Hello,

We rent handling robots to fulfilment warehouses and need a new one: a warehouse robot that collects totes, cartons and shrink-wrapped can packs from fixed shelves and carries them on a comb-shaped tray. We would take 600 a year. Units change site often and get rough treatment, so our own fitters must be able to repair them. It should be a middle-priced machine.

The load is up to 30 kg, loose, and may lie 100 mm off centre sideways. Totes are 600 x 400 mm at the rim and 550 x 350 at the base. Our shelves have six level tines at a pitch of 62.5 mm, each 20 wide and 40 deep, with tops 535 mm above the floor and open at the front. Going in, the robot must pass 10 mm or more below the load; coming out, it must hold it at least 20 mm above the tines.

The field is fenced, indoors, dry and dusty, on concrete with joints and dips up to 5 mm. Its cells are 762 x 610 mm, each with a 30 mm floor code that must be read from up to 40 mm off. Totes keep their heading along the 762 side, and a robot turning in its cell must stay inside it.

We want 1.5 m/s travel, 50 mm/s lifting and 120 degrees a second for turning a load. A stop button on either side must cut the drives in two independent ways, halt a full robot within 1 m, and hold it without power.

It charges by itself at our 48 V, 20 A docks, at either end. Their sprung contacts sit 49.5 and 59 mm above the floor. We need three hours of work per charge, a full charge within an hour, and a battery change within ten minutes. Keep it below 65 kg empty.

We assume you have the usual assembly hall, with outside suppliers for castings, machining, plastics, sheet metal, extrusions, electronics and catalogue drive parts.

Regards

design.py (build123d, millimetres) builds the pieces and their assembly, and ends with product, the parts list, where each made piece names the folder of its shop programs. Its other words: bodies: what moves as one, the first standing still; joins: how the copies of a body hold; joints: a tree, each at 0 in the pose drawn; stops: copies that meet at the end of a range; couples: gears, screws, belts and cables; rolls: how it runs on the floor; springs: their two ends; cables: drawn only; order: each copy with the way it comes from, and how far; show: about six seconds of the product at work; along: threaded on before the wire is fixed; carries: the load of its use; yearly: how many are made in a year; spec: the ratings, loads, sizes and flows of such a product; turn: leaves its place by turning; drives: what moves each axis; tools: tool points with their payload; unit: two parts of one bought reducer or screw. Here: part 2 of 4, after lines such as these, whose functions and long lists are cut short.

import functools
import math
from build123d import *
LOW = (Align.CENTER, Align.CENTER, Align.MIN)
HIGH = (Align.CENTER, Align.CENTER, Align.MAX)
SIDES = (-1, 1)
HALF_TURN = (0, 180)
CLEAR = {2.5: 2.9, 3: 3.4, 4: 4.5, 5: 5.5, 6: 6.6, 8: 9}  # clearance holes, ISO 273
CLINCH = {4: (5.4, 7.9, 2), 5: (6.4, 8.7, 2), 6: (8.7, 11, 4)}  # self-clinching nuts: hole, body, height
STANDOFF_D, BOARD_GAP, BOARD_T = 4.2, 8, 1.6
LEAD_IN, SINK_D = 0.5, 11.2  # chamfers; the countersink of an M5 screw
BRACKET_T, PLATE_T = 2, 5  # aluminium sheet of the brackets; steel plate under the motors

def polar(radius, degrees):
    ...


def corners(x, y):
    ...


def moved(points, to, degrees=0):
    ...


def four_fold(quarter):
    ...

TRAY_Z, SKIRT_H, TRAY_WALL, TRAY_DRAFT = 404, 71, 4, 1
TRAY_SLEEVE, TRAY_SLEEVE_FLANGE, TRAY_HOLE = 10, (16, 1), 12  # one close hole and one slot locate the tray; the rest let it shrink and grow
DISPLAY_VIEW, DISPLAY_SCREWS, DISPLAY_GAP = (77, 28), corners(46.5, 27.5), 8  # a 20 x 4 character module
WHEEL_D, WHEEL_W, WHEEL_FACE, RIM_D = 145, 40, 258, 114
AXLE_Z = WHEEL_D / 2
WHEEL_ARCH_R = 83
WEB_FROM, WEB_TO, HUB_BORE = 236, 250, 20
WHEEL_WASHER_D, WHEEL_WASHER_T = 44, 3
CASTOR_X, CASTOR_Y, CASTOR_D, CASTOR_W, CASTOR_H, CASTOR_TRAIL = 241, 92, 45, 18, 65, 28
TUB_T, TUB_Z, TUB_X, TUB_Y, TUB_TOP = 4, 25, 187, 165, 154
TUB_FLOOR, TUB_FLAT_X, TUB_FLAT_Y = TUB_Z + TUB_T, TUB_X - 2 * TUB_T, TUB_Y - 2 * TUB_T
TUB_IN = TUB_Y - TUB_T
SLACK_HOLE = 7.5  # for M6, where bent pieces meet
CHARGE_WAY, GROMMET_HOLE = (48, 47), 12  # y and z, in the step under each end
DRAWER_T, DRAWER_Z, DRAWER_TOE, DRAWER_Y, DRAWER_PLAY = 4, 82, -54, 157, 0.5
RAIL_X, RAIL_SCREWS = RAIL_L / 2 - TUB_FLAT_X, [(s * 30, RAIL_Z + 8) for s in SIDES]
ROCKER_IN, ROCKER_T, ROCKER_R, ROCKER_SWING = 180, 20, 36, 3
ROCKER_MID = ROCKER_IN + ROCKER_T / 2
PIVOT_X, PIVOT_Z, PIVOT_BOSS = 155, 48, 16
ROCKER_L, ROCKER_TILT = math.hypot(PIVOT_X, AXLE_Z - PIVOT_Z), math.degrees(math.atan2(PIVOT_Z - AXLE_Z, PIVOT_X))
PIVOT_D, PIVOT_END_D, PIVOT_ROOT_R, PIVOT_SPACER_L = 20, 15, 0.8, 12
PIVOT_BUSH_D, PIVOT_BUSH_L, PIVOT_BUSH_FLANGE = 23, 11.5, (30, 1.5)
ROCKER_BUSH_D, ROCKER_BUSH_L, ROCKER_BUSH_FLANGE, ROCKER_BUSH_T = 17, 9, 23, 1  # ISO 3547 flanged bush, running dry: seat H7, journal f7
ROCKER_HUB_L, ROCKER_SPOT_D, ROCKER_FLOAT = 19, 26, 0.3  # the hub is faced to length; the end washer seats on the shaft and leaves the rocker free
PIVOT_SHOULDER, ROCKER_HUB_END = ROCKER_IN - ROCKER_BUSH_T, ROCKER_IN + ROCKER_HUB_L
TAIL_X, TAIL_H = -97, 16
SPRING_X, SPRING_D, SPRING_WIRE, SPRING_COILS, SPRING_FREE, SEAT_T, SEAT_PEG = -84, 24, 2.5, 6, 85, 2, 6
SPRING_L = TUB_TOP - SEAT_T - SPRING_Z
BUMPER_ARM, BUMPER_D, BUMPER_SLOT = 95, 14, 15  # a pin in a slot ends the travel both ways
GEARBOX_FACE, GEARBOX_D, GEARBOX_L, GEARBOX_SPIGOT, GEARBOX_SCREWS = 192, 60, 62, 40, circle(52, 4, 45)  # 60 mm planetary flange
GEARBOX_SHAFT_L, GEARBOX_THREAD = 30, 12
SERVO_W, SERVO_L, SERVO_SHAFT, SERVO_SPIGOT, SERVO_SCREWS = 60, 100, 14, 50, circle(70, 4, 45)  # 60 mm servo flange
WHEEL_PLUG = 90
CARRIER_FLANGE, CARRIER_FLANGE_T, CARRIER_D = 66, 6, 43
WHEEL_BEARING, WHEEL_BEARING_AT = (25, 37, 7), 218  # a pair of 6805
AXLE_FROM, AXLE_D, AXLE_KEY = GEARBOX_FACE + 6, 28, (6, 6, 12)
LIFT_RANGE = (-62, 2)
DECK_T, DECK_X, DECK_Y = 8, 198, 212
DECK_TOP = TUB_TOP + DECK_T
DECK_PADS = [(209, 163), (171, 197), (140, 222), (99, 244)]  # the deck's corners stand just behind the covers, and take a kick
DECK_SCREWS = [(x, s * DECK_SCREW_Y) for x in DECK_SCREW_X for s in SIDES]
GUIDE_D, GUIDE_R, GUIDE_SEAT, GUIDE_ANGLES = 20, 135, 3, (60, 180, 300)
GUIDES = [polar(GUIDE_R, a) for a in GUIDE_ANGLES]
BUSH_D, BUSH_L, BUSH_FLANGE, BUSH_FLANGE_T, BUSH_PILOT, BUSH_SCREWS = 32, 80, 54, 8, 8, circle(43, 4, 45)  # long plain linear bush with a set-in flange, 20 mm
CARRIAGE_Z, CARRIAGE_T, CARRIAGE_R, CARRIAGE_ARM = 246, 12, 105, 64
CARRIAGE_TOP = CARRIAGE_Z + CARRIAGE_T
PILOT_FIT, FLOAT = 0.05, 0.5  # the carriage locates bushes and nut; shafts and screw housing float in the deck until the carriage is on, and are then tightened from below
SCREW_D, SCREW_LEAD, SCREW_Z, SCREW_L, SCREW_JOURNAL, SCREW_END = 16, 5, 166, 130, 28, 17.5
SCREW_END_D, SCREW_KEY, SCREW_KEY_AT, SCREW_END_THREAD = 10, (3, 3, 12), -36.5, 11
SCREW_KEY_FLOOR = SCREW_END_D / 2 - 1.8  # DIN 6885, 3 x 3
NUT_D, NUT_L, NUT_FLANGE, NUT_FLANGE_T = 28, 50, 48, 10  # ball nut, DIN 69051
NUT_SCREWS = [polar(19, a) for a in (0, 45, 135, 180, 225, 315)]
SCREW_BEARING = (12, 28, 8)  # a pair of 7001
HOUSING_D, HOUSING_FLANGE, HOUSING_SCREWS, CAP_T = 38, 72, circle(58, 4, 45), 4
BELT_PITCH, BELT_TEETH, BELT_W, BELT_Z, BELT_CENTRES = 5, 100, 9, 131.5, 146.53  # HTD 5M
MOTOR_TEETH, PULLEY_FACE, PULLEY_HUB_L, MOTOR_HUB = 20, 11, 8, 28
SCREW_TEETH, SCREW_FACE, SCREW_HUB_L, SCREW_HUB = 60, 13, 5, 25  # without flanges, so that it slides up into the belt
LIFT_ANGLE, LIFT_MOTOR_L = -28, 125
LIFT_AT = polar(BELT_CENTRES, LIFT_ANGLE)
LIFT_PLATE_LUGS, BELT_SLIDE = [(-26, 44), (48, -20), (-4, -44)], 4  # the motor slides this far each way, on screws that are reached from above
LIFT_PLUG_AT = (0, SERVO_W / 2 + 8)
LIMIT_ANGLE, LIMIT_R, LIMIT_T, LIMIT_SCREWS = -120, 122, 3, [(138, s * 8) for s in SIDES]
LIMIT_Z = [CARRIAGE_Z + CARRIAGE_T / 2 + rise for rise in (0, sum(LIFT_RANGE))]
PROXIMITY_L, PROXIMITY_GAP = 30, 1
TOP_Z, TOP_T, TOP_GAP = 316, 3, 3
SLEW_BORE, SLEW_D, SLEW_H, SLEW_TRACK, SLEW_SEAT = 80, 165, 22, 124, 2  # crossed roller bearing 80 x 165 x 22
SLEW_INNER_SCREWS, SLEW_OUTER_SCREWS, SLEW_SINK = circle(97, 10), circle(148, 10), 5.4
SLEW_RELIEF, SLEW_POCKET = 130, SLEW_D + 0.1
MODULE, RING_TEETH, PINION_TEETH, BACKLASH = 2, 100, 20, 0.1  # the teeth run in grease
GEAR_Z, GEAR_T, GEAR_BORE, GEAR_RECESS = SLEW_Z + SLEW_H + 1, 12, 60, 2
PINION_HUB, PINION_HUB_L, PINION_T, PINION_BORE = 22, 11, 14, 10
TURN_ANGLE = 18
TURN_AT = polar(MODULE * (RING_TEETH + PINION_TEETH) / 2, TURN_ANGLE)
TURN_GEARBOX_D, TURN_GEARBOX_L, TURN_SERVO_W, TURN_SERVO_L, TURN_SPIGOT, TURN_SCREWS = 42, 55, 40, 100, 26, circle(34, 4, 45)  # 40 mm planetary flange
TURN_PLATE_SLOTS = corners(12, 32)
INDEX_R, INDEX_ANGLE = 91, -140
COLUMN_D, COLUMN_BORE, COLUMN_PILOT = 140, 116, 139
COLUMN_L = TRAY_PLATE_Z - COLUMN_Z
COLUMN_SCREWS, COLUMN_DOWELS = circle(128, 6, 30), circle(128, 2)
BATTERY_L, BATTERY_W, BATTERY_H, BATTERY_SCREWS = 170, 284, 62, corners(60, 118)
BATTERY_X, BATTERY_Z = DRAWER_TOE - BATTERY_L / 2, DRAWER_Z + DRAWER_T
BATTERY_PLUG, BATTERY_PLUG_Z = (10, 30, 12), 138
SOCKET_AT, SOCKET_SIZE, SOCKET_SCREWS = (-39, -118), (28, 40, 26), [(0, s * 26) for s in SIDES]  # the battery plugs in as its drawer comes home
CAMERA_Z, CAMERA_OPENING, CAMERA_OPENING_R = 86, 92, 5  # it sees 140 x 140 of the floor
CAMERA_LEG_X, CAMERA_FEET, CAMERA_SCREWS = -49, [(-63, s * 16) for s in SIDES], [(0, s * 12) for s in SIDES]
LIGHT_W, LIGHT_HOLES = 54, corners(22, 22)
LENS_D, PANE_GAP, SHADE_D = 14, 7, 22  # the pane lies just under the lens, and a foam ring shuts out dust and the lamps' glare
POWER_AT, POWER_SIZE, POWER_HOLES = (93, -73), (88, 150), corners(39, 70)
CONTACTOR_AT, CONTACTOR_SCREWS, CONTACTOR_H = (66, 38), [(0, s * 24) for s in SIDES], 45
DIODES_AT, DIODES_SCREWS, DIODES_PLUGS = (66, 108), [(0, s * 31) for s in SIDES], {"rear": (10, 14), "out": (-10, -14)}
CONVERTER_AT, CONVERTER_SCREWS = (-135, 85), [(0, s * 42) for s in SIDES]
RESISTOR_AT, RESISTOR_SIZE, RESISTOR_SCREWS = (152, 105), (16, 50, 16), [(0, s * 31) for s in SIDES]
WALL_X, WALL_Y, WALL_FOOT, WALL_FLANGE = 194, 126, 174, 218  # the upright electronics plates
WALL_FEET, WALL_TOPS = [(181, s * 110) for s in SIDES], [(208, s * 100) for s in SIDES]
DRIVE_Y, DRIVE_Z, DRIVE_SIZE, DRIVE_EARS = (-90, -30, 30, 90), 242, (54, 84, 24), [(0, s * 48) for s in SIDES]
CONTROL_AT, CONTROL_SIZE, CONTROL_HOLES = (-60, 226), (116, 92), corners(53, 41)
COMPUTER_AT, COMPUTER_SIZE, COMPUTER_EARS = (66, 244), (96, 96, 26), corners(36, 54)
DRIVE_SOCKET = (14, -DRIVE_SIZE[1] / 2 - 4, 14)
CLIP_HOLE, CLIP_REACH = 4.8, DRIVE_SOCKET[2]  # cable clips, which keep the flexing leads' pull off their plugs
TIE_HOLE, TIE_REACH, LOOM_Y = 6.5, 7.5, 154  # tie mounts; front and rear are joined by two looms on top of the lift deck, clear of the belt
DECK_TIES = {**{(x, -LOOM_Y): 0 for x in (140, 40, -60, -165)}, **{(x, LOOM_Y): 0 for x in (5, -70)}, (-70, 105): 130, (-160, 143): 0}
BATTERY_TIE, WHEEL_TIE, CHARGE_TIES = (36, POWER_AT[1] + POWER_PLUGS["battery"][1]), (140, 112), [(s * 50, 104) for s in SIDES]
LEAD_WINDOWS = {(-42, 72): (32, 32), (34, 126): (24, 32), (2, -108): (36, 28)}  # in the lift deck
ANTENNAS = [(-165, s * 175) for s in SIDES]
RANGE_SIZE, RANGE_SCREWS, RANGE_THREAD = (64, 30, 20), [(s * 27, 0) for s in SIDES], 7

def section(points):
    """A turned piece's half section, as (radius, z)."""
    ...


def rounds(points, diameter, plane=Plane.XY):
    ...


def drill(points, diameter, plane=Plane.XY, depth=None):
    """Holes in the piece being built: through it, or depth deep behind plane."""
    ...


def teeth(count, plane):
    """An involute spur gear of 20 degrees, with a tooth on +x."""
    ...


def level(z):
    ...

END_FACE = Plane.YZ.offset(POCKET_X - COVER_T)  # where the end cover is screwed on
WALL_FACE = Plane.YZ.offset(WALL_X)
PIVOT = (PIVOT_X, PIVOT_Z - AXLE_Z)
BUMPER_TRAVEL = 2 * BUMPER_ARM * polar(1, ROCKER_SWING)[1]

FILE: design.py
def make_right_rocker():
    tangent = math.degrees(math.acos((ROCKER_R - PIVOT_BOSS) / ROCKER_L))
    big, small = polar(ROCKER_R, tangent), moved([polar(PIVOT_BOSS, tangent)], (ROCKER_L, 0))[0]
    with BuildPart() as rocker:
        with BuildSketch(level(ROCKER_IN)) as plan:
            Circle(ROCKER_R)
            with Locations(PIVOT):
                Circle(PIVOT_BOSS)
            Polygon(*moved([(big[0], -big[1]), (small[0], -small[1]), small, big], (0, 0), ROCKER_TILT), align=None)
            Rectangle(-TAIL_X, TAIL_H, align=(Align.MAX, Align.CENTER))
            fillet([v for v in plan.vertices() if TAIL_X < v.X < 0 and abs(abs(v.Y) - TAIL_H / 2) < 0.1], 8)
            fillet(plan.vertices().group_by(Axis.X)[0], 2)
            with Locations(polar(ROCKER_L - BUMPER_ARM, ROCKER_TILT)):
                SlotOverall(BUMPER_TRAVEL + BUMPER_D, BUMPER_SLOT, rotation=90 + ROCKER_TILT, mode=Mode.SUBTRACT)
        extrude(amount=ROCKER_T)
        drill([(0, 0)], GEARBOX_D + 1, level(GEARBOX_FACE), GEARBOX_FACE - ROCKER_IN)
        drill([(0, 0)], GEARBOX_SPIGOT)
        drill([PIVOT], ROCKER_SPOT_D, level(ROCKER_IN + ROCKER_T), ROCKER_T - ROCKER_HUB_L)
        drill([PIVOT], ROCKER_BUSH_D)
        chamfer(rocker.edges(Select.LAST).filter_by(GeomType.CIRCLE), ROCKER_BUSH_T)  # leads each bush in, and clears the bend of its flange
        drill(GEARBOX_SCREWS, CLEAR[5])
        drill([(SPRING_X, ROCKER_MID)], SEAT_PEG, Plane.XZ)
    return rocker.part


def make_left_rocker():
    with BuildPart() as rocker:
        add(make_right_rocker())
        mirror(about=Plane.XZ, mode=Mode.REPLACE)
    return rocker.part


PIVOT_REACH, PIVOT_THREAD, PIVOT_DRILL = ROCKER_HUB_END + ROCKER_BUSH_T + ROCKER_FLOAT, 16, 20
PIVOT_SHAFT = [(0, PIVOT_REACH), (PIVOT_END_D / 2 - LEAD_IN, PIVOT_REACH), (PIVOT_END_D / 2 - 0.01, PIVOT_REACH - LEAD_IN), (PIVOT_END_D / 2 - 0.01, PIVOT_SHOULDER),
               (PIVOT_D / 2 - 0.3, PIVOT_SHOULDER), (PIVOT_D / 2 - 0.01, PIVOT_SHOULDER - LEAD_IN)]


def make_pivot_shaft():
    with BuildPart() as shaft:
        revolve(section(PIVOT_SHAFT + [(r, -z) for r, z in PIVOT_SHAFT[::-1]]), axis=Axis.Z)
        for s in SIDES:
            fillet(shaft.edges().filter_by(GeomType.CIRCLE).sort_by_distance((0, 0, s * PIVOT_SHOULDER))[0], PIVOT_ROOT_R)
            drill([(0, 0)], 6, level(s * PIVOT_REACH), s * PIVOT_THREAD)
            drill([(0, 0)], 5, level(s * PIVOT_REACH), s * PIVOT_DRILL)
    return shaft.part


def make_rocker_spring():  # the coils are drawn as a tube of their fitted length
    with BuildPart() as spring:
        Cylinder(SPRING_D / 2, SPRING_L, align=LOW)
        drill([(0, 0)], SPRING_D - 2 * SPRING_WIRE)
    return spring.part


SEAT_SPIGOT = SPRING_D / 2 - SPRING_WIRE - 0.5
SPRING_SEAT = [(0, -7), (SEAT_PEG / 2 - LEAD_IN, -7), (SEAT_PEG / 2 + 0.04, -6), (SEAT_PEG / 2 + 0.04, 0), (SPRING_D / 2, 0), (SPRING_D / 2, SEAT_T),
               (SEAT_SPIGOT, SEAT_T), (SEAT_SPIGOT, 8), (SEAT_SPIGOT - 2, 10), (0, 10)]


def make_spring_seat():
    with BuildPart() as seat:
        revolve(section(SPRING_SEAT), axis=Axis.Z)
    return seat.part


CARRIER_FROM = ROCKER_IN + ROCKER_T
BEARING_END = WHEEL_BEARING_AT + 2 * WHEEL_BEARING[2]
CARRIER_LIP, CARRIER_SEAT, JOURNAL = 17, WHEEL_BEARING[1] - 0.01, WHEEL_BEARING[0] + 0.01  # the bearings' seats, M6 and k5
CARRIER = [(WHEEL_BEARING[1] / 2 + LEAD_IN, CARRIER_FROM - 4), (GEARBOX_SPIGOT / 2 - 0.4, CARRIER_FROM - 4), (GEARBOX_SPIGOT / 2 - 0.01, CARRIER_FROM - 3.6), (GEARBOX_SPIGOT / 2 - 0.01, CARRIER_FROM),
           (CARRIER_FLANGE / 2, CARRIER_FROM), (CARRIER_FLANGE / 2, CARRIER_FROM + CARRIER_FLANGE_T), (CARRIER_D / 2, CARRIER_FROM + CARRIER_FLANGE_T),
           (CARRIER_D / 2, BEARING_END + 2), (CARRIER_D / 2 - LEAD_IN, BEARING_END + 2.5), (CARRIER_LIP, BEARING_END + 2.5), (CARRIER_LIP, BEARING_END),
           (CARRIER_SEAT / 2, BEARING_END), (CARRIER_SEAT / 2, CARRIER_FROM - 4 + LEAD_IN)]
BORE_CLIP_SLOT, BORE_CLIP_ROOT, BORE_CLIP_WALL = 1.6, 39, 2.5  # a spiral ring without lugs, in the groove of DIN 472, 37 x 1.5
BORE_CLIP_AT = WHEEL_BEARING_AT - BORE_CLIP_SLOT - 0.05


def make_wheel_carrier():
    with BuildPart() as carrier:
        revolve(section(CARRIER), axis=Axis.Z)
        drill([(0, 0)], BORE_CLIP_ROOT, level(BORE_CLIP_AT + BORE_CLIP_SLOT), BORE_CLIP_SLOT)
        drill(GEARBOX_SCREWS, CLEAR[5])
    return carrier.part


AXLE_STEP, AXLE_END, AXLE_BORE_END, AXLE_THREAD = WEB_FROM - 0.5, WEB_TO - 0.5, GEARBOX_FACE + GEARBOX_SHAFT_L + 1, 18
AXLE = [(0, AXLE_BORE_END), (SERVO_SHAFT / 2 + 0.01, AXLE_BORE_END), (SERVO_SHAFT / 2 + 0.01, AXLE_FROM + LEAD_IN), (SERVO_SHAFT / 2 + LEAD_IN, AXLE_FROM),
        (AXLE_D / 2 - LEAD_IN, AXLE_FROM), (AXLE_D / 2, AXLE_FROM + LEAD_IN), (AXLE_D / 2, WHEEL_BEARING_AT), (JOURNAL / 2, WHEEL_BEARING_AT),
        (JOURNAL / 2, AXLE_STEP - LEAD_IN), (JOURNAL / 2 - LEAD_IN, AXLE_STEP), (HUB_BORE / 2 - 0.01, AXLE_STEP),
        (HUB_BORE / 2 - 0.01, AXLE_END - LEAD_IN), (HUB_BORE / 2 - LEAD_IN, AXLE_END), (0, AXLE_END)]
KEY_AT, KEY_FLOOR, KEY_SLOT = (WEB_FROM + WEB_TO) / 2 - 0.4, HUB_BORE / 2 - 3.5, AXLE_KEY[0] - 0.03  # DIN 6885, 6 x 6, keyway P9
DRIVE_SLOT, DRIVE_SLOT_END = 5.05, GEARBOX_FACE + 22.5


def make_wheel_axle():
    with BuildPart() as axle:
        revolve(section(AXLE), axis=Axis.Z)
        drill([(0, 0)], 8, level(AXLE_END), AXLE_THREAD)
        drill([(0, 0)], 6.8)
        with BuildSketch(Plane.YZ.offset(KEY_FLOOR)):
            with Locations((0, KEY_AT)):
                SlotOverall(AXLE_KEY[2], KEY_SLOT, rotation=90)
        extrude(amount=AXLE_D, mode=Mode.SUBTRACT)
        with BuildSketch(Plane.YZ.offset(SERVO_SHAFT / 2 - 1)):  # the gearbox's key drives in this slot
            with Locations((0, AXLE_FROM)):
                SlotOverall(2 * (DRIVE_SLOT_END - AXLE_FROM), DRIVE_SLOT, rotation=90)
        extrude(amount=AXLE_D, mode=Mode.SUBTRACT)
    return axle.part


WHEEL_BACK, RIM_R, RIM_LIP = WHEEL_FACE - WHEEL_W, RIM_D / 2, RIM_D / 2 - 6
HUB = [(HUB_BORE / 2 + LEAD_IN, WEB_FROM), (RIM_LIP - 2, WEB_FROM), (RIM_LIP + 1, WHEEL_BACK), (RIM_R - LEAD_IN, WHEEL_BACK), (RIM_R, WHEEL_BACK + LEAD_IN),
       (RIM_R, WHEEL_FACE - LEAD_IN), (RIM_R - LEAD_IN, WHEEL_FACE), (RIM_LIP, WHEEL_FACE), (RIM_LIP - 4, WEB_TO + 2.5), (RIM_LIP - 14, WEB_TO + 2.5), (RIM_LIP - 17, WEB_TO),
       (HUB_BORE / 2 + LEAD_IN, WEB_TO), (HUB_BORE / 2, WEB_TO - LEAD_IN), (HUB_BORE / 2, WEB_FROM + LEAD_IN)]
HUB_KEYWAY = HUB_BORE / 2 + 2.8


def make_wheel_hub():
    with BuildPart() as hub:
        revolve(section(HUB), axis=Axis.Z)
        with Locations((0, 0, WEB_FROM)):
            Box(HUB_KEYWAY, AXLE_KEY[0], WEB_TO - WEB_FROM, align=(Align.MIN, Align.CENTER, Align.MIN), mode=Mode.SUBTRACT)
    return hub.part


def make_tyre():
    with BuildPart() as tyre:
        with BuildSketch(Plane.XZ) as half:
            with Locations((RIM_R, WHEEL_FACE - WHEEL_W / 2)):
                Rectangle(WHEEL_D / 2 - RIM_R, WHEEL_W - 2 * LEAD_IN, align=(Align.MIN, Align.CENTER))
            fillet(half.vertices().group_by(Axis.X)[-1], 9)
        revolve(axis=Axis.Z)
    return tyre.part


def make_wheel_washer():
    with BuildPart() as washer:
        Cylinder(WHEEL_WASHER_D / 2, WHEEL_WASHER_T, align=LOW)
        drill([(0, 0)], CLEAR[8])
    return washer.part


# Lift

LIFT_PLATE_SCREWS = moved(LIFT_PLATE_LUGS, LIFT_AT, LIFT_ANGLE)
LIMIT_FEET = moved(LIMIT_SCREWS, (0, 0), LIMIT_ANGLE)
WALL_SCREWS = [p for a in HALF_TURN for p in moved(WALL_FEET, (0, 0), a)]
DECK_THREADS = LIMIT_FEET + WALL_SCREWS
DECK_FEET, SOCKET_FEET = moved(CONVERTER_SCREWS, CONVERTER_AT) + moved(RESISTOR_SCREWS, RESISTOR_AT), moved(SOCKET_SCREWS, SOCKET_AT)
SPRINGS = [(SPRING_X, s * ROCKER_MID) for s in SIDES]
LIFT_CABLE = moved([LIFT_PLUG_AT], LIFT_AT, LIFT_ANGLE)[0]


def make_lift_deck():
    with BuildPart() as deck:
        with BuildSketch(level(TUB_TOP)) as plan:
            Polygon(*four_fold([(DECK_X, WALL_Y + 6), *DECK_PADS, (WHEEL_ARCH_R, DECK_Y)]), align=None)
            fillet(plan.vertices(), 10)
            with Locations(Location(LIFT_AT, LIFT_ANGLE)):
                RectangleRounded(SERVO_W + 10, SERVO_W + 4, 3, mode=Mode.SUBTRACT)
                with Locations(LIFT_PLUG_AT):
                    RectangleRounded(24, 24, 6, mode=Mode.SUBTRACT)
                with Locations(*LIFT_PLATE_LUGS):
                    SlotOverall(CLEAR[6] + 2 * BELT_SLIDE, CLEAR[6], mode=Mode.SUBTRACT)
            with Locations(Location(TURN_AT, TURN_ANGLE)):
                with Locations((5, 0)):
                    RectangleRounded(TURN_SERVO_W + 24, TURN_SERVO_W + 12, 6, mode=Mode.SUBTRACT)
            for at, size in LEAD_WINDOWS.items():
                with Locations(at):
                    RectangleRounded(*size, 8, mode=Mode.SUBTRACT)
        extrude(amount=DECK_T)
        drill([(0, 0)], HOUSING_D + FLOAT)
        drill(HOUSING_SCREWS, CLEAR[5])
        drill(GUIDES, GUIDE_D + FLOAT, level(DECK_TOP), GUIDE_SEAT)
        drill(GUIDES, CLEAR[8])
        drill(DECK_SCREWS, SLACK_HOLE)
        drill(DECK_THREADS, 5)
        drill(DECK_FEET + SOCKET_FEET, 4)
        drill([*DECK_TIES, BATTERY_TIE], TIE_HOLE)
        drill(SPRINGS, SEAT_PEG)
        drill(ANTENNAS, 6)
    return deck.part


HOUSING_TOP, HOUSING_FLOOR = SCREW_Z - 0.1, SCREW_Z - 2 * SCREW_BEARING[2]  # the cap clamps the outer rings
HOUSING_LIP = 11.5
HOUSING = [(HOUSING_LIP, HOUSING_FLOOR - 3), (HOUSING_D / 2 - LEAD_IN, HOUSING_FLOOR - 3), (HOUSING_D / 2 - 0.01, HOUSING_FLOOR - 2.5), (HOUSING_D / 2 - 0.01, DECK_TOP),
           (HOUSING_FLANGE / 2, DECK_TOP), (HOUSING_FLANGE / 2, HOUSING_TOP), (SCREW_BEARING[1] / 2 + LEAD_IN, HOUSING_TOP),
           (SCREW_BEARING[1] / 2, HOUSING_TOP - LEAD_IN), (SCREW_BEARING[1] / 2, HOUSING_FLOOR), (HOUSING_LIP, HOUSING_FLOOR)]


def make_screw_housing():
    with BuildPart() as housing:
        revolve(section(HOUSING), axis=Axis.Z)
        drill(HOUSING_SCREWS, CLEAR[5])
    return housing.part


def make_bearing_cap():
    with BuildPart() as cap:
        Cylinder(HOUSING_FLANGE / 2, CAP_T, align=LOW)
        drill([(0, 0)], 2 * HOUSING_LIP)
        drill(HOUSING_SCREWS, 5)
    return cap.part


def make_lift_motor_plate():
    with BuildPart() as plate:
        with BuildSketch():
            RectangleRounded(SERVO_W + 4, SERVO_W + 4, 6)
            for x, y in LIFT_PLATE_LUGS:
                SlotCenterPoint((0.7 * x, 0.7 * y), (x, y), 18)
        extrude(amount=PLATE_T)
        drill(LIFT_PLATE_LUGS, 6)
        drill([(0, 0)], SERVO_SPIGOT + 0.3)
        drill(SERVO_SCREWS, 5)
    return plate.part


BUSH_FEET = [p for at in GUIDES for p in moved(BUSH_SCREWS, at)]
TURN_PLATE_SCREWS = moved(TURN_PLATE_SLOTS, TURN_AT, TURN_ANGLE)
CARRIAGE_THREADS = BUSH_FEET + NUT_SCREWS + SLEW_OUTER_SCREWS + TURN_PLATE_SCREWS
INDEX_AT = polar(INDEX_R, INDEX_ANGLE)


def make_carriage():
    with BuildPart() as carriage:
        with BuildSketch() as plan:
            Circle(CARRIAGE_R)
            with Locations(*[Location(polar(GUIDE_R / 2, a), a) for a in GUIDE_ANGLES]):
                SlotCenterToCenter(GUIDE_R, CARRIAGE_ARM)
            with Locations(Location(TURN_AT, TURN_ANGLE)):
                with Locations((-8, 0)):
                    RectangleRounded(80, 82, 8)
            with Locations(TURN_AT):
                Circle(TURN_GEARBOX_D / 2 + 3, mode=Mode.SUBTRACT)
        extrude(amount=CARRIAGE_T)
        drill([(0, 0)], SLEW_POCKET, level(CARRIAGE_T), SLEW_SEAT)
        drill([(0, 0)], SLEW_RELIEF, level(CARRIAGE_T), SLEW_SEAT + 1)  # clear of the inner ring
        drill([(0, 0)], NUT_D + PILOT_FIT)
        drill(GUIDES, BUSH_D + PILOT_FIT)
        drill(CARRIAGE_THREADS, 5)
        drill([INDEX_AT], 8)  # M8 x 1
    return carriage.part


# Turntable

def make_turn_motor_plate():
    with BuildPart() as plate:
        with BuildSketch():
            RectangleRounded(50, 82, 6)
            with Locations(*TURN_PLATE_SLOTS):  # the plate slides to set the backlash
                SlotOverall(CLEAR[5] + 2, CLEAR[5], mode=Mode.SUBTRACT)
        extrude(amount=PLATE_T)
        drill([(0, 0)], TURN_SPIGOT + 0.3)
        drill(TURN_SCREWS, CLEAR[4])
    return plate.part


RING_TIP, RING_BOSS = MODULE * (RING_TEETH + 2) / 2, 56
RING_BLANK = [(GEAR_BORE / 2, -5), (SLEW_BORE / 2 - LEAD_IN, -5), (SLEW_BORE / 2 - 0.01, -5 + LEAD_IN), (SLEW_BORE / 2 - 0.01, -1), (RING_BOSS, -1), (RING_BOSS, 0), (RING_TIP, 0),
              (RING_TIP, GEAR_T), (COLUMN_PILOT / 2 + LEAD_IN, GEAR_T), (COLUMN_PILOT / 2, GEAR_T - LEAD_IN), (COLUMN_PILOT / 2, GEAR_T - GEAR_RECESS), (GEAR_BORE / 2, GEAR_T - GEAR_RECESS)]
INDEX_HOLE = 8  # as wide as the sensor


def make_ring_gear():
    with BuildPart() as gear:
        revolve(section([(r + (r == RING_TIP), z) for r, z in RING_BLANK]), axis=Axis.Z)
        extrude(teeth(RING_TEETH, level(-6)), amount=GEAR_T + 7, dir=(0, 0, 1), mode=Mode.INTERSECT)
        drill(SLEW_INNER_SCREWS, CLEAR[5])
        drill([INDEX_AT], INDEX_HOLE)
        with Locations(*[Location((x, y, 0), (180, 0, 0)) for x, y in COLUMN_SCREWS]):
            CounterSinkHole(CLEAR[5] / 2, SINK_D / 2, counter_sink_angle=90)
    return gear.part


PINION_TIP, PINION_L = MODULE * (PINION_TEETH + 2) / 2, PINION_HUB_L + PINION_T
PINION_BLANK = [(PINION_BORE / 2 + LEAD_IN, 0), (PINION_HUB / 2 - LEAD_IN, 0), (PINION_HUB / 2, LEAD_IN), (PINION_HUB / 2, PINION_HUB_L), (PINION_TIP, PINION_HUB_L),
                (PINION_TIP, PINION_L), (PINION_BORE / 2 + 0.01, PINION_L), (PINION_BORE / 2 + 0.01, LEAD_IN)]
PINION_KEYWAY = PINION_BORE / 2 + 1.4  # DIN 6885, 3 x 3
PINION_SCREW_Z = PINION_HUB_L / 2


def make_pinion():
    with BuildPart() as pinion:
        revolve(section([(r + (r == PINION_TIP), z) for r, z in PINION_BLANK]), axis=Axis.Z)
        extrude(teeth(PINION_TEETH, level(-1)), amount=PINION_L + 2, dir=(0, 0, 1), mode=Mode.INTERSECT)
        Box(PINION_KEYWAY, 3, PINION_L, align=(Align.MIN, Align.CENTER, Align.MIN), mode=Mode.SUBTRACT)
        drill([(0, PINION_SCREW_Z)], 4, Plane.XZ.offset(PINION_HUB / 2), PINION_HUB / 2)
    return pinion.part


COLUMN = [(COLUMN_BORE / 2, 0), (COLUMN_PILOT / 2 - LEAD_IN, 0), (COLUMN_PILOT / 2 - 0.03, LEAD_IN), (COLUMN_PILOT / 2 - 0.03, 4), (COLUMN_D / 2, 5),
          (COLUMN_D / 2, COLUMN_L - LEAD_IN), (COLUMN_D / 2 - LEAD_IN, COLUMN_L), (COLUMN_BORE / 2, COLUMN_L)]
COLUMN_THREAD, COLUMN_DRILL, DOWEL_DEPTH, DOWEL_DRILL = 17, 20, 8, 3.8


def make_column():
    with BuildPart() as column:
        revolve(section(COLUMN), axis=Axis.Z)
        for z, way in ((COLUMN_L, 1), (0, -1)):
            drill(COLUMN_SCREWS, 5, level(z), way * COLUMN_THREAD)
            drill(COLUMN_SCREWS, 4.2, level(z), way * COLUMN_DRILL)
        drill(COLUMN_DOWELS, 4, level(COLUMN_L), DOWEL_DEPTH)
        drill(COLUMN_DOWELS, DOWEL_DRILL, level(COLUMN_L), DOWEL_DEPTH + 0.5)
        with Locations(*[Location((*at, COLUMN_L - DOWEL_DEPTH - 0.5), (180, 0, 0)) for at in COLUMN_DOWELS]):
            Cone(DOWEL_DRILL / 2, 0, 0.3 * DOWEL_DRILL, align=LOW, mode=Mode.SUBTRACT)
    return column.part


# Circuit boards

def board(size, holes):
    with BuildPart() as bare:
        with BuildSketch():
            RectangleRounded(*size, 3)
        extrude(amount=BOARD_T)
        drill(holes, 3.2)
    return bare.part


def make_power_board():
    return board(POWER_SIZE, POWER_HOLES)


def make_control_board():
    return board(CONTROL_SIZE, CONTROL_HOLES)


LENS_HOLE = 17


def make_light_board():
    with BuildPart() as bare:
        add(board((LIGHT_W, LIGHT_W), LIGHT_HOLES))
        drill([(0, 0)], LENS_HOLE)
    return bare.part


# Bought: fasteners

def socket(flats, z, depth):
    with BuildSketch(level(z)) as hexagon:
        RegularPolygon(flats / 2, 6, major_radius=False)
    extrude(hexagon.sketch, amount=-depth, mode=Mode.SUBTRACT)


def shank(d, length):
    return [(0, -length), (d / 2 - 0.5, -length), (d / 2, 0.5 - length)]


def make_cap_screw(d, length):  # ISO 4762
    head, key = {4: (7, 3), 5: (8.5, 4), 6: (10, 5), 8: (13, 6)}[d]
    with BuildPart() as screw:
        revolve(section([*shank(d, length), (d / 2, 0), (head / 2, 0), (head / 2, 0.9 * d), (head / 2 - 0.1 * d, d), (0, d)]), axis=Axis.Z)
        socket(key, d, 0.55 * d)
    return screw.part


def make_button_screw(d, length):  # ISO 7380
    head, high, key = {2.5: (4.7, 1.4, 1.5), 3: (5.7, 1.65, 2), 4: (7.6, 2.2, 2.5), 5: (9.5, 2.75, 3), 6: (10.5, 3.3, 4), 8: (14, 4.4, 5)}[d]
    with BuildPart() as screw:
        with BuildSketch(Plane.XZ):
            with BuildLine():
                Polyline((0.22 * head, high), (0, high), *shank(d, length), (d / 2, 0), (head / 2, 0), (head / 2, 0.15 * high))
                RadiusArc((head / 2, 0.15 * high), (0.22 * head, high), -0.6 * head)
            make_face()
        revolve(axis=Axis.Z)
        socket(key, high, 0.7 * high)
    return screw.part


def make_countersunk_screw(length):  # ISO 10642, M5
    with BuildPart() as screw:
        revolve(section([*shank(5, length), (2.5, -3.1), (5.6, 0), (0, 0)]), axis=Axis.Z)
        socket(3, 0, 2)
    return screw.part


def make_set_screw(length):  # ISO 4026, M4
    with BuildPart() as screw:
        revolve(section([*shank(4, length), (2, 0), (0, 0)]), axis=Axis.Z)
        socket(2, 0, 2)
    return screw.part


def make_tapping_screw(d, length):
    with BuildPart() as screw:
        revolve(section([(0, -length), (0.1 * d, -length), (d / 2, 0.8 * d - length), (d / 2, 0), (0.95 * d, 0), (0.95 * d, 0.48 * d), (0.62 * d, 0.83 * d), (0, 0.83 * d)]), axis=Axis.Z)
        socket(0.6 * d, 0.83 * d, 0.45 * d)
    return screw.part


def make_nut(d, flats, high, collar=0):
    with BuildPart() as nut:
        with BuildSketch():
            RegularPolygon(flats / 2, 6, major_radius=False)
        extrude(amount=high)
        if collar:
            Cylinder(0.45 * flats, high + collar, align=LOW)
        drill([(0, 0)], d)
    return nut.part


def make_ring(bore, outside, high):
    """Washers, spacers, buffers and round nuts."""
    with BuildPart() as ring:
        Cylinder(outside / 2, high, align=LOW)
        drill([(0, 0)], bore)
    return ring.part


def make_tray_sleeve():
    with BuildPart() as sleeve:
        Cylinder(TRAY_SLEEVE / 2, TRAY_WALL, align=HIGH)
        Cylinder(TRAY_SLEEVE_FLANGE[0] / 2, TRAY_SLEEVE_FLANGE[1], align=LOW)
        drill([(0, 0)], 5.3)
    return sleeve.part


def make_clinch_nut(d):
    hole, body, high = CLINCH[d]
    with BuildPart() as nut:
        revolve(section([(d / 2, -0.9), (hole / 2, -0.9), (hole / 2, 0), (body / 2, 0), (body / 2, high), (d / 2, high)]), axis=Axis.Z)
    return nut.part


def make_dowel():  # ISO 2338, 4 x 12
    with BuildPart() as pin:
        Cylinder(2, 12, align=LOW)
        chamfer(pin.edges().filter_by(GeomType.CIRCLE), 0.4)
    return pin.part


def make_circlip(bore, outside, thick):
    with BuildPart() as clip:
        add(make_ring(bore, outside, thick))
        Box(outside, bore / 5, thick, align=(Align.MIN, Align.CENTER, Align.MIN), mode=Mode.SUBTRACT)
    return clip.part


def key(size, floor, middle):
    """A parallel key along z, whose underside lies at x = floor."""
    with BuildPart() as bar:
        with BuildSketch(Plane.YZ.offset(floor)):
            with Locations((0, middle)):
                SlotOverall(size[2], size[0], rotation=90)
        extrude(amount=size[1])
    return bar.part


def make_wheel_key():
    return key(AXLE_KEY, KEY_FLOOR, KEY_AT)


def make_screw_key():
    return key(SCREW_KEY, SCREW_KEY_FLOOR, SCREW_KEY_AT)

# Bought: bearings and guides

def make_bearing_ring(size, inner):
    """One ring of a ball bearing; the balls and seals are drawn with the outer ring."""
    bore, outside, wide = size
    split_r = bore / 2 + 0.16 * (outside - bore)
    if inner:
        points = [(bore / 2, 0), (split_r, 0), (split_r, wide), (bore / 2, wide)]
    else:
        land = outside / 2 - 0.16 * (outside - bore)
        points = [(split_r + 0.1, 0.3), (land, 0.3), (land, 0), (outside / 2, 0), (outside / 2, wide), (land, wide), (land, wide - 0.3), (split_r + 0.1, wide - 0.3)]
    with BuildPart() as ring:
        revolve(section(points), axis=Axis.Z)
    return ring.part


def make_slewing_ring(inner):
    track, roller, mid = SLEW_TRACK / 2, 6.2, SLEW_H / 2
    with BuildPart() as ring:
        if inner:  # the row of crossed rollers is drawn as one ridge on this ring
            revolve(section([(SLEW_BORE / 2, 0), (track - 0.25, 0), (track - 0.25, mid - roller), (track, mid - roller), (track + roller, mid), (track, mid + roller),
                             (track - 0.25, mid + roller), (track - 0.25, SLEW_H), (SLEW_BORE / 2, SLEW_H)]), axis=Axis.Z)
            drill(SLEW_INNER_SCREWS, 5)
        else:
            revolve(section([(track + 0.25, 0), (SLEW_D / 2 - LEAD_IN, 0), (SLEW_D / 2, LEAD_IN), (SLEW_D / 2, SLEW_H), (track + 0.25, SLEW_H), (track + 0.25, mid + roller),
                             (track + 0.25 + roller, mid), (track + 0.25, mid - roller)]), axis=Axis.Z)
            drill(SLEW_OUTER_SCREWS, CLEAR[5])
            drill(SLEW_OUTER_SCREWS, 9.5, level(SLEW_H), SLEW_SINK)
    return ring.part


def make_pivot_bush():
    bore, seat, (flange, thick) = PIVOT_D / 2 + 0.02, PIVOT_BUSH_D / 2, PIVOT_BUSH_FLANGE
    end = thick - PIVOT_BUSH_L
    with BuildPart() as bush:
        revolve(section([(bore, end), (seat - LEAD_IN, end), (seat, end + 0.8), (seat, 0), (flange / 2, 0), (flange / 2, thick), (bore, thick)]), axis=Axis.Z)
    return bush.part


def make_rocker_bush():
    bore, seat, flange, t = PIVOT_END_D / 2 + 0.01, ROCKER_BUSH_D / 2, ROCKER_BUSH_FLANGE / 2, ROCKER_BUSH_T
    end = t - ROCKER_BUSH_L
    with BuildPart() as bush:
        revolve(section([(bore, end), (seat - 0.2, end), (seat, end + 0.6), (seat, 0), (flange, 0), (flange, t), (bore, t)]), axis=Axis.Z)
        fillet(bush.edges().filter_by(GeomType.CIRCLE).sort_by_distance((0, 0, t))[0], 0.9 * t)
    return bush.part


GUIDE_L, GUIDE_THREAD = TOP_Z - DECK_TOP + GUIDE_SEAT, 20
BUSH_SINK, BUSH_FOOT = 5.1, -BUSH_FLANGE_T - BUSH_PILOT


def make_guide_shaft():
    with BuildPart() as shaft:
        Cylinder(GUIDE_D / 2, GUIDE_L, align=LOW)
        chamfer(shaft.edges().filter_by(GeomType.CIRCLE), LEAD_IN)
        drill([(0, 0)], 8, level(GUIDE_L), GUIDE_THREAD)
        drill([(0, 0)], 8, level(0), -GUIDE_THREAD)
    return shaft.part


def make_guide_bush():
    bore, top = GUIDE_D / 2 + 0.02, BUSH_FOOT + BUSH_L
    with BuildPart() as bush:
        revolve(section([(bore + LEAD_IN, BUSH_FOOT), (BUSH_D / 2, BUSH_FOOT), (BUSH_D / 2, -BUSH_FLANGE_T), (BUSH_FLANGE / 2, -BUSH_FLANGE_T), (BUSH_FLANGE / 2, 0), (BUSH_D / 2, 0),
                         (BUSH_D / 2, top - LEAD_IN), (BUSH_D / 2 - LEAD_IN, top), (bore, top), (bore, BUSH_FOOT + LEAD_IN)]), axis=Axis.Z)
        drill(BUSH_SCREWS, CLEAR[5])
        drill(BUSH_SCREWS, 9.5, level(-BUSH_FLANGE_T), -BUSH_SINK)
    return bush.part


def make_ball_screw():
    journal, r, end = SCREW_BEARING[0] / 2, SCREW_END_D / 2, -SCREW_JOURNAL - SCREW_END
    with BuildPart() as screw:
        revolve(section([(0, end), (r - LEAD_IN, end), (r, end + LEAD_IN), (r, -SCREW_JOURNAL), (journal - 0.3, -SCREW_JOURNAL), (journal, LEAD_IN - SCREW_JOURNAL), (journal, 0), (SCREW_D / 2, 0),
                         (SCREW_D / 2, SCREW_L - 1), (SCREW_D / 2 - 1, SCREW_L), (0, SCREW_L)]), axis=Axis.Z)
        add(key((SCREW_KEY[0] - 0.03, *SCREW_KEY[1:]), SCREW_KEY_FLOOR, SCREW_KEY_AT), mode=Mode.SUBTRACT)  # keyway P9
        drill([(0, 0)], 4, level(end), -SCREW_END_THREAD)
    return screw.part


def make_ball_nut():
    with BuildPart() as nut:
        Cylinder(NUT_FLANGE / 2, NUT_FLANGE_T, align=HIGH)
        Box(NUT_FLANGE, NUT_FLANGE - 8, NUT_FLANGE_T, align=HIGH, mode=Mode.INTERSECT)
        Cylinder(NUT_D / 2, NUT_L - NUT_FLANGE_T, align=LOW)
        chamfer(nut.edges().filter_by(GeomType.CIRCLE).sort_by(Axis.Z)[-1], 0.8)
        drill(NUT_SCREWS, CLEAR[5])
        drill([(0, 0)], SCREW_D + 0.4)
    return nut.part


LOCK_NUT_H = 11


def make_lock_nut():
    with BuildPart() as nut:
        add(make_nut(SCREW_BEARING[0], 19, LOCK_NUT_H - 4, collar=4))
    return nut.part


def pitch_radius(count):
    return count * BELT_PITCH / (2 * math.pi)


BELT_LEAN = math.asin((pitch_radius(SCREW_TEETH) - pitch_radius(MOTOR_TEETH)) / BELT_CENTRES)
BELT_RUN = BELT_CENTRES * math.cos(BELT_LEAN)
BELT_LAND, BELT_BACK = 0.57, 1.17
BELT_TOOTH = [(-1.5, 0), (-1.2, 1), (-0.5, 1.9), (0.5, 1.9), (1.2, 1), (1.5, 0)]
PULLEY_SCREW_Z = -PULLEY_FACE / 2 - 1 - PULLEY_HUB_L / 2


def belt_point(s, out):
    """The point s along the belt, clockwise from where it leaves the screw's pulley, and out from its pitch line."""
    big, small, a = pitch_radius(SCREW_TEETH), pitch_radius(MOTOR_TEETH), BELT_LEAN
    if s < BELT_RUN:
        return (big + out) * math.sin(a) + s * math.cos(a), (big + out) * math.cos(a) - s * math.sin(a)
    s -= BELT_RUN
    if s < small * (math.pi - 2 * a):
        return moved([polar(small + out, math.degrees(math.pi / 2 - a - s / small))], (BELT_CENTRES, 0))[0]
    s -= small * (math.pi - 2 * a)
    if s < BELT_RUN:
        return BELT_CENTRES + (small + out) * math.sin(a) - s * math.cos(a), -(small + out) * math.cos(a) - s * math.sin(a)
    return polar(big + out, math.degrees(a - math.pi / 2 - (s - BELT_RUN) / big))


def make_belt():
    big, small = pitch_radius(SCREW_TEETH) + BELT_BACK, pitch_radius(MOTOR_TEETH) + BELT_BACK
    first, second = belt_point(0, BELT_BACK), belt_point(BELT_RUN, BELT_BACK)
    inside = [belt_point((k + 0.5) * BELT_PITCH + u, -BELT_LAND - depth) for k in range(BELT_TEETH) for u, depth in BELT_TOOTH]
    with BuildPart() as belt:
        with BuildLine() as back:
            Line(first, second)
            ThreePointArc(second, (BELT_CENTRES + small, 0), (second[0], -second[1]))
            Line((second[0], -second[1]), (first[0], -first[1]))
            ThreePointArc((first[0], -first[1]), (-big, 0), first)
        extrude(Face(back.wire(), [Wire.make_polygon(inside)]), amount=BELT_W / 2, both=True)
    return belt.part


def pulley(count, face, bore, key_w, key_depth):
    """z = 0 is the belt's middle; a groove and the keyway lie on +x."""
    tip, step = pitch_radius(count) - BELT_LAND - 0.03, 360 / count
    groove = [(-1.75, 0), (-1.5, 1.4), (-0.7, 2.2), (0.7, 2.2), (1.5, 1.4), (1.75, 0)]
    with BuildSketch() as rim:
        Polygon(*[polar(tip - depth, (k + u / BELT_PITCH) * step) for k in range(count) for u, depth in groove], align=None)
    extrude(rim.sketch, amount=face / 2, both=True)
    drill([(0, 0)], bore)
    with BuildSketch() as keyway:
        Rectangle(bore / 2 + key_depth, key_w, align=(Align.MIN, Align.CENTER))
    extrude(keyway.sketch, amount=2 * face, both=True, mode=Mode.SUBTRACT)


def make_motor_pulley():
    with BuildPart() as wheel:
        with Locations(*[(0, 0, s * (PULLEY_FACE + 1) / 2) for s in SIDES]):
            Cylinder(pitch_radius(MOTOR_TEETH) + 2, 1)
        with Locations((0, 0, PULLEY_SCREW_Z)):
            Cylinder(MOTOR_HUB / 2, PULLEY_HUB_L)
        pulley(MOTOR_TEETH, PULLEY_FACE, SERVO_SHAFT, 5, 2.3)
        drill([(0, PULLEY_SCREW_Z)], 4, Plane.YZ.offset(MOTOR_HUB / 2), MOTOR_HUB / 2)
    return wheel.part


def make_screw_pulley():
    with BuildPart() as wheel:
        with Locations((0, 0, -SCREW_FACE / 2)):
            Cylinder(SCREW_HUB / 2, SCREW_HUB_L, align=HIGH)
        pulley(SCREW_TEETH, SCREW_FACE, SCREW_END_D, SCREW_KEY[0], 1.4)
    return wheel.part


# Bought: motors. Each has its front face on z = 0 and its shaft along +z

def servo(width, length, z):
    with BuildSketch(level(z)) as frame:
        Rectangle(width, width)
        chamfer(frame.vertices(), width / 10)
    extrude(frame.sketch, amount=-length)


def make_wheel_gearmotor():
    with BuildPart() as motor:
        Cylinder(GEARBOX_D / 2, GEARBOX_L, align=HIGH)
        Cylinder(GEARBOX_SPIGOT / 2, 3, align=LOW)
        servo(SERVO_W, SERVO_L, -GEARBOX_L)
        with Locations((0, SERVO_W / 2 + 6, WHEEL_PLUG - GEARBOX_FACE)):  # keyed socket for power, brake and feedback
            Box(24, 12, 18)
        drill(GEARBOX_SCREWS, 5, depth=GEARBOX_THREAD)
        drill([(0, 0)], SERVO_SHAFT + 0.1, level(3), 40)
    return motor.part


def make_motor_shaft(d, length, key_size, key_middle):
    with BuildPart() as shaft:
        revolve(section([(0, -36.9), (d / 2, -36.9), (d / 2, length - LEAD_IN), (d / 2 - LEAD_IN, length), (0, length)]), axis=Axis.Z)
        add(key(key_size, d / 2 - 0.6 * key_size[1], key_middle))
    return shaft.part


SERVO_FLANGE_T, LIFT_PLUG_Z = 7, 95


def make_lift_motor():
    with BuildPart() as motor:
        with BuildSketch():
            RectangleRounded(SERVO_W, SERVO_W, 3)
        extrude(amount=-LIFT_MOTOR_L)
        with Locations(*[(*p, -SERVO_FLANGE_T) for p in corners(SERVO_W / 2 - 3.5, SERVO_W / 2 - 3.5)]):  # flutes for the driver
            Box(13, 13, LIFT_MOTOR_L, align=HIGH, mode=Mode.SUBTRACT)
        Cylinder(SERVO_SPIGOT / 2, 3, align=LOW)
        with Locations((0, -LIFT_PLUG_AT[1], -LIFT_PLUG_Z)):  # keyed socket for power, brake and feedback
            Box(18, 16, 26)
        drill(SERVO_SCREWS, CLEAR[5])
        drill([(0, 0)], SERVO_SHAFT + 0.1, level(3), 40)
    return motor.part


TURN_PLUG = (TURN_SERVO_W / 2 + 6, 0, 34 - TURN_GEARBOX_L - TURN_SERVO_L)  # it stays above the rockers' shaft when the lift is down


def make_turn_gearmotor():
    with BuildPart() as motor:
        Cylinder(TURN_GEARBOX_D / 2, TURN_GEARBOX_L, align=HIGH)
        Cylinder(TURN_SPIGOT / 2, 3, align=LOW)
        servo(TURN_SERVO_W, TURN_SERVO_L, -TURN_GEARBOX_L)
        with Locations(TURN_PLUG):  # keyed socket for power, brake and feedback, with its mouth to the side
            Box(12, 22, 16)
        drill(TURN_SCREWS, 4, depth=9)
        drill([(0, 0)], PINION_BORE + 0.1, level(3), 40)
    return motor.part


# Bought: castors, with the head's seat on z = 0 and the wheel trailing toward -x

CASTOR_HEAD, CASTOR_CUP, FORK_T, FORK_GAP, CASTOR_AXLE = 34, 4, 2, 22, 6
CASTOR_HUB = (-CASTOR_TRAIL, CASTOR_D / 2 - CASTOR_H)


def make_castor_head():
    under = -CASTOR_CUP - FORK_T - 0.4
    with BuildPart() as head:
        revolve(section([(0, under - 2), (8.5, under - 2), (8.5, under), (6, under), (6, -CASTOR_CUP), (CASTOR_HEAD / 2, -CASTOR_CUP), (CASTOR_HEAD / 2, -1.5),
                         (CASTOR_HEAD / 2 - 1.5, 0), (4, 0), (4, 14), (3, 15), (0, 15)]), axis=Axis.Z)
    return head.part


def make_castor_fork():
    top, cheek = -CASTOR_CUP - 0.2, 0.35 * CASTOR_HEAD
    with BuildPart() as fork:
        with BuildSketch(level(top)):
            Circle(CASTOR_HEAD / 2)
            Rectangle(2 * cheek, FORK_GAP + 2 * FORK_T)
        extrude(amount=-FORK_T)
        with BuildSketch(*[Plane.XZ.offset(s * (FORK_GAP + FORK_T) / 2) for s in SIDES]):
            x, z = CASTOR_HUB
            Polygon((cheek, top), (-cheek, top), (x - 6.5, z + 2.6), (x + 4, z - 5.7), (cheek - 3, top - 16), align=None)
            with Locations(CASTOR_HUB):
                Circle(7.2)
        extrude(amount=FORK_T / 2, both=True)
        extrude(rounds([CASTOR_HUB], CASTOR_AXLE, Plane.XZ), amount=FORK_GAP / 2, both=True)
        for s in SIDES:
            extrude(rounds([CASTOR_HUB], 10, Plane.XZ.offset(s * (FORK_GAP / 2 + FORK_T))), amount=s * 2.5)
        drill([(0, 0)], 12.2, level(top), FORK_T)
    return fork.part


def make_castor_wheel():
    r, w, bore, hub = CASTOR_D / 2, CASTOR_W / 2, CASTOR_AXLE / 2 + 0.1, FORK_GAP / 2 - 0.2
    half = [(bore, hub), (7, hub), (7, w - 3), (r - 8, w - 3), (r - 7, w), (r, w)]
    with BuildPart() as wheel:
        with BuildSketch(Plane.XY) as cut:
            Polygon(*[(u, -v) for u, v in half], *half[::-1], align=None)
            fillet(cut.vertices().group_by(Axis.X)[-1], 6)
        revolve(axis=Axis.Y)
    return wheel.part


def make_grommet():
    r, lip = GROMMET_HOLE / 2, 1.2
    with BuildPart() as grommet:
        revolve(section([(r - 1.5, -lip), (r + 1, -lip), (r + 1, 0), (r, 0), (r, TUB_T), (r + 2, TUB_T), (r + 2, TUB_T + lip), (r - 1.5, TUB_T + lip)]), axis=Axis.Z)
    return grommet.part


def make_cable_clip():
    stem, barb = CLIP_HOLE / 2 - 0.05, -BRACKET_T - 0.1
    with BuildPart() as clip:
        revolve(section([(0, barb - 4), (1.5, barb - 4), (stem + 0.45, barb), (stem, barb), (stem, 0), (5, 0), (5, 1.5), (2, 1.5), (2, CLIP_REACH - 4), (0, CLIP_REACH - 4)]), axis=Axis.Z)
        Box(1.8, 8, 4 - barb, align=HIGH, mode=Mode.SUBTRACT)
        extrude(rounds([(0, CLIP_REACH)], 10.4, Plane.XZ), amount=3, both=True)
        drill([(0, CLIP_REACH)], 7.4, Plane.XZ)
    return clip.part


def make_tie_mount():  # its fins are drawn as a plain stem
    with BuildPart() as mount:
        revolve(section([*shank(TIE_HOLE, 4), (TIE_HOLE / 2, 0), (5.5, 0), (5.5, 1), (3, 2.5), (0, 2.5)]), axis=Axis.Z)
        extrude(rounds([(0, TIE_REACH)], 11, Plane.XZ), amount=2, both=True)
        drill([(0, TIE_REACH)], 9, Plane.XZ)
    return mount.part


def make_rocker_bumper():  # a steel pin and its urethane sleeve, drawn as one
    with BuildPart() as pin:
        revolve(section([*shank(8, 15), (4, 0), (BUMPER_D / 2, 0), (BUMPER_D / 2, 27), (BUMPER_D / 2 - 2, 29), (0, 29)]), axis=Axis.Z)
    return pin.part


# Bought: electrics, each standing on z = 0, save the range and proximity sensors, whose bodies lie behind it

def housing(size, holes, ear, plugs=()):
    """A case with mounting ears 2 thick at holes, and keyed sockets given as (place, size)."""
    with BuildPart() as case:
        with BuildSketch():
            RectangleRounded(size[0], size[1], 3)
        extrude(amount=size[2])
        with BuildSketch():
            with Locations(*holes):
                RectangleRounded(*ear, 2)
        extrude(amount=2)
        for place, plug in plugs:
            with Locations(place):
                Box(*plug)
        drill(holes, CLEAR[4], level(2), 2)
    return case.part


BATTERY_THREAD = 10


def make_battery():
    with BuildPart() as pack:
        with BuildSketch():
            RectangleRounded(BATTERY_L, BATTERY_W, 3)
        extrude(amount=BATTERY_H)
        with Locations((BATTERY_L / 2, SOCKET_AT[1], BATTERY_PLUG_Z - BATTERY_Z)):  # one plug for load and charge, CAN and the on/off button
            Box(*BATTERY_PLUG, align=(Align.MIN, Align.CENTER, Align.CENTER))
        chamfer(pack.faces().sort_by(Axis.X)[-1].edges(), 2)
        drill(BATTERY_SCREWS, 5, depth=-BATTERY_THREAD)
    return pack.part


def make_battery_socket():
    deep, wide, high = BATTERY_PLUG
    with BuildPart() as body:
        add(housing(SOCKET_SIZE, SOCKET_SCREWS, (14, 14)))
        with Locations((DRAWER_TOE - SOCKET_AT[0], 0, TUB_TOP - BATTERY_PLUG_Z)):
            Box(deep, wide + 1, high + 1, align=(Align.MIN, Align.CENTER, Align.CENTER), mode=Mode.SUBTRACT)
    return body.part


def make_charge_diodes():
    return housing((40, 50, 20), DIODES_SCREWS, (20, 14), [((*at, 22), (14, 14, 6)) for at in DIODES_PLUGS.values()] + [((22, 0, TIE_REACH), (6, 14, 12))])


def make_brake_resistor():
    return housing(RESISTOR_SIZE, RESISTOR_SCREWS, (14, 14))


def make_contactor():
    return housing((36, 36, CONTACTOR_H - 5), CONTACTOR_SCREWS, (16, 14), [((0, y, CONTACTOR_H - 5), (22, 9, 10)) for y in (-11, 0, 11)])


def make_converter():
    return housing((40, 72, 20), CONVERTER_SCREWS, (20, 14), [((-10, s * 24, 22), (12, 12, 6)) for s in SIDES])


def make_servo_drive():
    x, y, z = DRIVE_SOCKET
    return housing(DRIVE_SIZE, DRIVE_EARS, (14, 14), [((s * x, y, z), (13, 8, 14)) for s in SIDES] + [((0, 20, DRIVE_SIZE[2] + 4), (24, 12, 8))])


def make_computer():
    w, h, deep = COMPUTER_SIZE
    with BuildPart() as case:
        add(housing(COMPUTER_SIZE, COMPUTER_EARS, (14, 14), [((x, -h / 2 - 3, 16), (12, 6, 10)) for x in (-18, 0, 18)] + [((w / 2 - 6, -6, deep + 3), (10, 14, 6))]))
        with Locations((0, 0, deep)):  # cooling ribs
            with GridLocations(9, 0, 8, 1):
                Box(5, h + 2, 4, align=HIGH, mode=Mode.SUBTRACT)
    return case.part


def make_camera():
    with BuildPart() as camera:
        Box(30, 30, 24, align=LOW)
        Cylinder(LENS_D / 2, 18, align=HIGH)
        with Locations((-18, 0, 14)):
            Box(6, 12, 8)
        drill(CAMERA_SCREWS, 3, depth=-6)
    return camera.part


def make_range_sensor():
    with BuildPart() as sensor:
        with BuildSketch():
            RectangleRounded(*RANGE_SIZE[:2], 3)
        extrude(amount=-RANGE_SIZE[2])
        extrude(rounds([(s * 10, 0) for s in SIDES], 14), amount=8)
        drill(RANGE_SCREWS, 3, depth=RANGE_THREAD)
    return sensor.part


def make_proximity_sensor():
    with BuildPart() as sensor:
        Cylinder(4, PROXIMITY_L, align=HIGH)
        chamfer(sensor.edges().filter_by(GeomType.CIRCLE), LEAD_IN)
    return sensor.part


def make_antenna():
    with BuildPart() as antenna:
        revolve(section([*shank(6, DECK_T), (3, 0), (8, 0), (8, 18), (5, 22), (4, 100), (0, 102)]), axis=Axis.Z)
    return antenna.part


# Bought: the panel's parts, with the panel's front on z = 0

DISPLAY_Z = -BRACKET_T - DISPLAY_GAP


def make_display():
    with BuildPart() as module:
        with Locations((0, 0, DISPLAY_Z)):
            Box(98, 60, BOARD_T, align=HIGH)
            Box(96.8, 39.5, 7.6, align=LOW)
        with Locations((0, 0, DISPLAY_Z + 7.6)):
            Box(*DISPLAY_VIEW, 3, align=HIGH, mode=Mode.SUBTRACT)
        with Locations((0, 0, DISPLAY_Z - BOARD_T)):  # the I2C backpack
            Box(60, 36, 6, align=HIGH)
        drill(DISPLAY_SCREWS, 3)
    return module.part


def make_display_screen():
    with BuildPart() as screen:
        with Locations((0, 0, DISPLAY_Z + 7.6)):
            Box(*DISPLAY_VIEW, 3, align=HIGH)
    return screen.part


STOP_DEPTH, BUTTON_DEPTH = 26, 14


def make_stop_body():
    with BuildPart() as body:
        revolve(section([(0, -STOP_DEPTH), (7, -STOP_DEPTH), (7, -10), (8, -9.5), (8, 0), (10, 0), (10, 4), (9, 5), (0, 5)]), axis=Axis.Z)
    return body.part


def make_stop_head():  # it latches when struck; its travel, like that of the push buttons, is left out
    with BuildPart() as head:
        with BuildSketch(Plane.XZ) as half:
            Polygon((0, 5), (6.5, 5), (6.5, 10), (14, 10), (14, 21), (0, 21), align=None)
            fillet(half.vertices().sort_by_distance((14, 21))[0], 7)
        revolve(axis=Axis.Z)
    return head.part


def make_panel_part(d):
    """A push button or a lamp in a threaded barrel."""
    with BuildPart() as part:
        revolve(section([*shank(d, BUTTON_DEPTH), (d / 2, 0), (d / 2 + 1, 0), (d / 2 + 0.5, 1.2), (d / 2 - 1, 1.2), (d / 2 - 1.5, 2.4), (0, 2.6)]), axis=Axis.Z)
    return part.part


# Places

def up(z):
    return Location((0, 0, z))


def turned(degrees):
    return Location((0, 0, 0), (0, 0, degrees))


OVER = Location((0, 0, 0), (180, 0, 0))


def on(points, z=0, plane=Plane.XY):
    """Places z in front of a plane, for pieces whose +z points out of it."""
    return [plane.location * Location((x, y, z)) for x, y in points]


def under(points, z=0, plane=Plane.XY):
    return [place * OVER for place in on(points, z, plane)]


def twice(places):
    """These places, and the same after half a turn of the robot."""
    return [turned(a) * place for a in HALF_TURN for place in places]


def on_walls(points, y):
    """Places (x, z) on the right and then the left side, pointing outward."""
    return [place for plane in SIDE_WALLS for place in on([(plane.x_dir.X * x, z) for x, z in points], y, plane)]


def groove_angle(tooth, centre):
    x, y = belt_point((tooth + 0.5) * BELT_PITCH, 0)
    return LIFT_ANGLE + math.degrees(math.atan2(y, x - centre))


ENDS = twice([up(0)])
RIGHT = Plane(origin=(0, 0, AXLE_Z), x_dir=(1, 0, 0), z_dir=(0, -1, 0))
ROCKERS = [RIGHT, Plane(origin=(0, 0, AXLE_Z), x_dir=(1, 0, 0), z_dir=(0, 1, 0))]
WHEELS = twice([RIGHT.location])
PIVOTS = [Plane(origin=(PIVOT_X, 0, PIVOT_Z), x_dir=(-1, 0, 0), z_dir=side.z_dir).location for side in ROCKERS]
REAR_FACE = Plane(turned(180) * WALL_FACE.location)
SCREW_TURN = turned(groove_angle(BELT_TEETH - 1, 0))
ROTOR = Location((*LIFT_AT, 0), (0, 0, groove_angle(math.ceil(BELT_RUN / BELT_PITCH), BELT_CENTRES)))
LIFT_MOTOR = Location((*LIFT_AT, TUB_TOP), (0, 0, LIFT_ANGLE))
TURN_MOTOR = Location((*TURN_AT, CARRIAGE_TOP), (0, 0, TURN_ANGLE))
PINION_TURN = TURN_MOTOR * turned(180 / PINION_TEETH)
PINION = PINION_TURN * up(GEAR_Z - 1 - PINION_HUB_L - CARRIAGE_TOP)
SCREW_PULLEY_FOOT, SCREW_WASHER_T = BELT_Z - SCREW_FACE / 2 - SCREW_HUB_L, 1.5
SET_SCREW_X = Location((0, 0, 0), (0, 90, 0))
LIMITS = [turned(LIMIT_ANGLE) * Location((CARRIAGE_R + PROXIMITY_GAP, 0, z), (0, -90, 0)) for z in LIMIT_Z]
INDEX = Location((*INDEX_AT, GEAR_Z - PROXIMITY_GAP))
POWER_Z = TUB_Z + 12
BOARD_POST = BRACKET_T + BOARD_GAP
LIGHT_Z = CAMERA_Z - BOARD_POST - BOARD_T
BUFFER_BORE = GUIDE_D - 0.5
BUFFER_LOW = CARRIAGE_Z + BUSH_FOOT + LIFT_RANGE[0] - DECK_TOP
BUFFER_HIGH = TOP_Z - (CARRIAGE_Z + BUSH_FOOT + BUSH_L + LIFT_RANGE[1])
SIDE_WALLS = [Plane.XZ, Plane(origin=(0, 0, 0), x_dir=(-1, 0, 0), z_dir=(0, 1, 0))]
RAILS = [Location((RAIL_X, s * TUB_IN, 0), (0, 0, 90 - 90 * s)) for s in SIDES]
GROMMETS = [Location((s * TUB_X, *CHARGE_WAY), (0, -90 * s, 0)) for s in SIDES]
DRAWER_EARS = Plane(origin=(-TUB_FLAT_X, 0, 0), x_dir=(0, -1, 0), z_dir=(-1, 0, 0))
UPSTANDS = [(END_FACE, BRACKET_T), (Plane(turned(180) * END_FACE.location), DRAWER_T)]
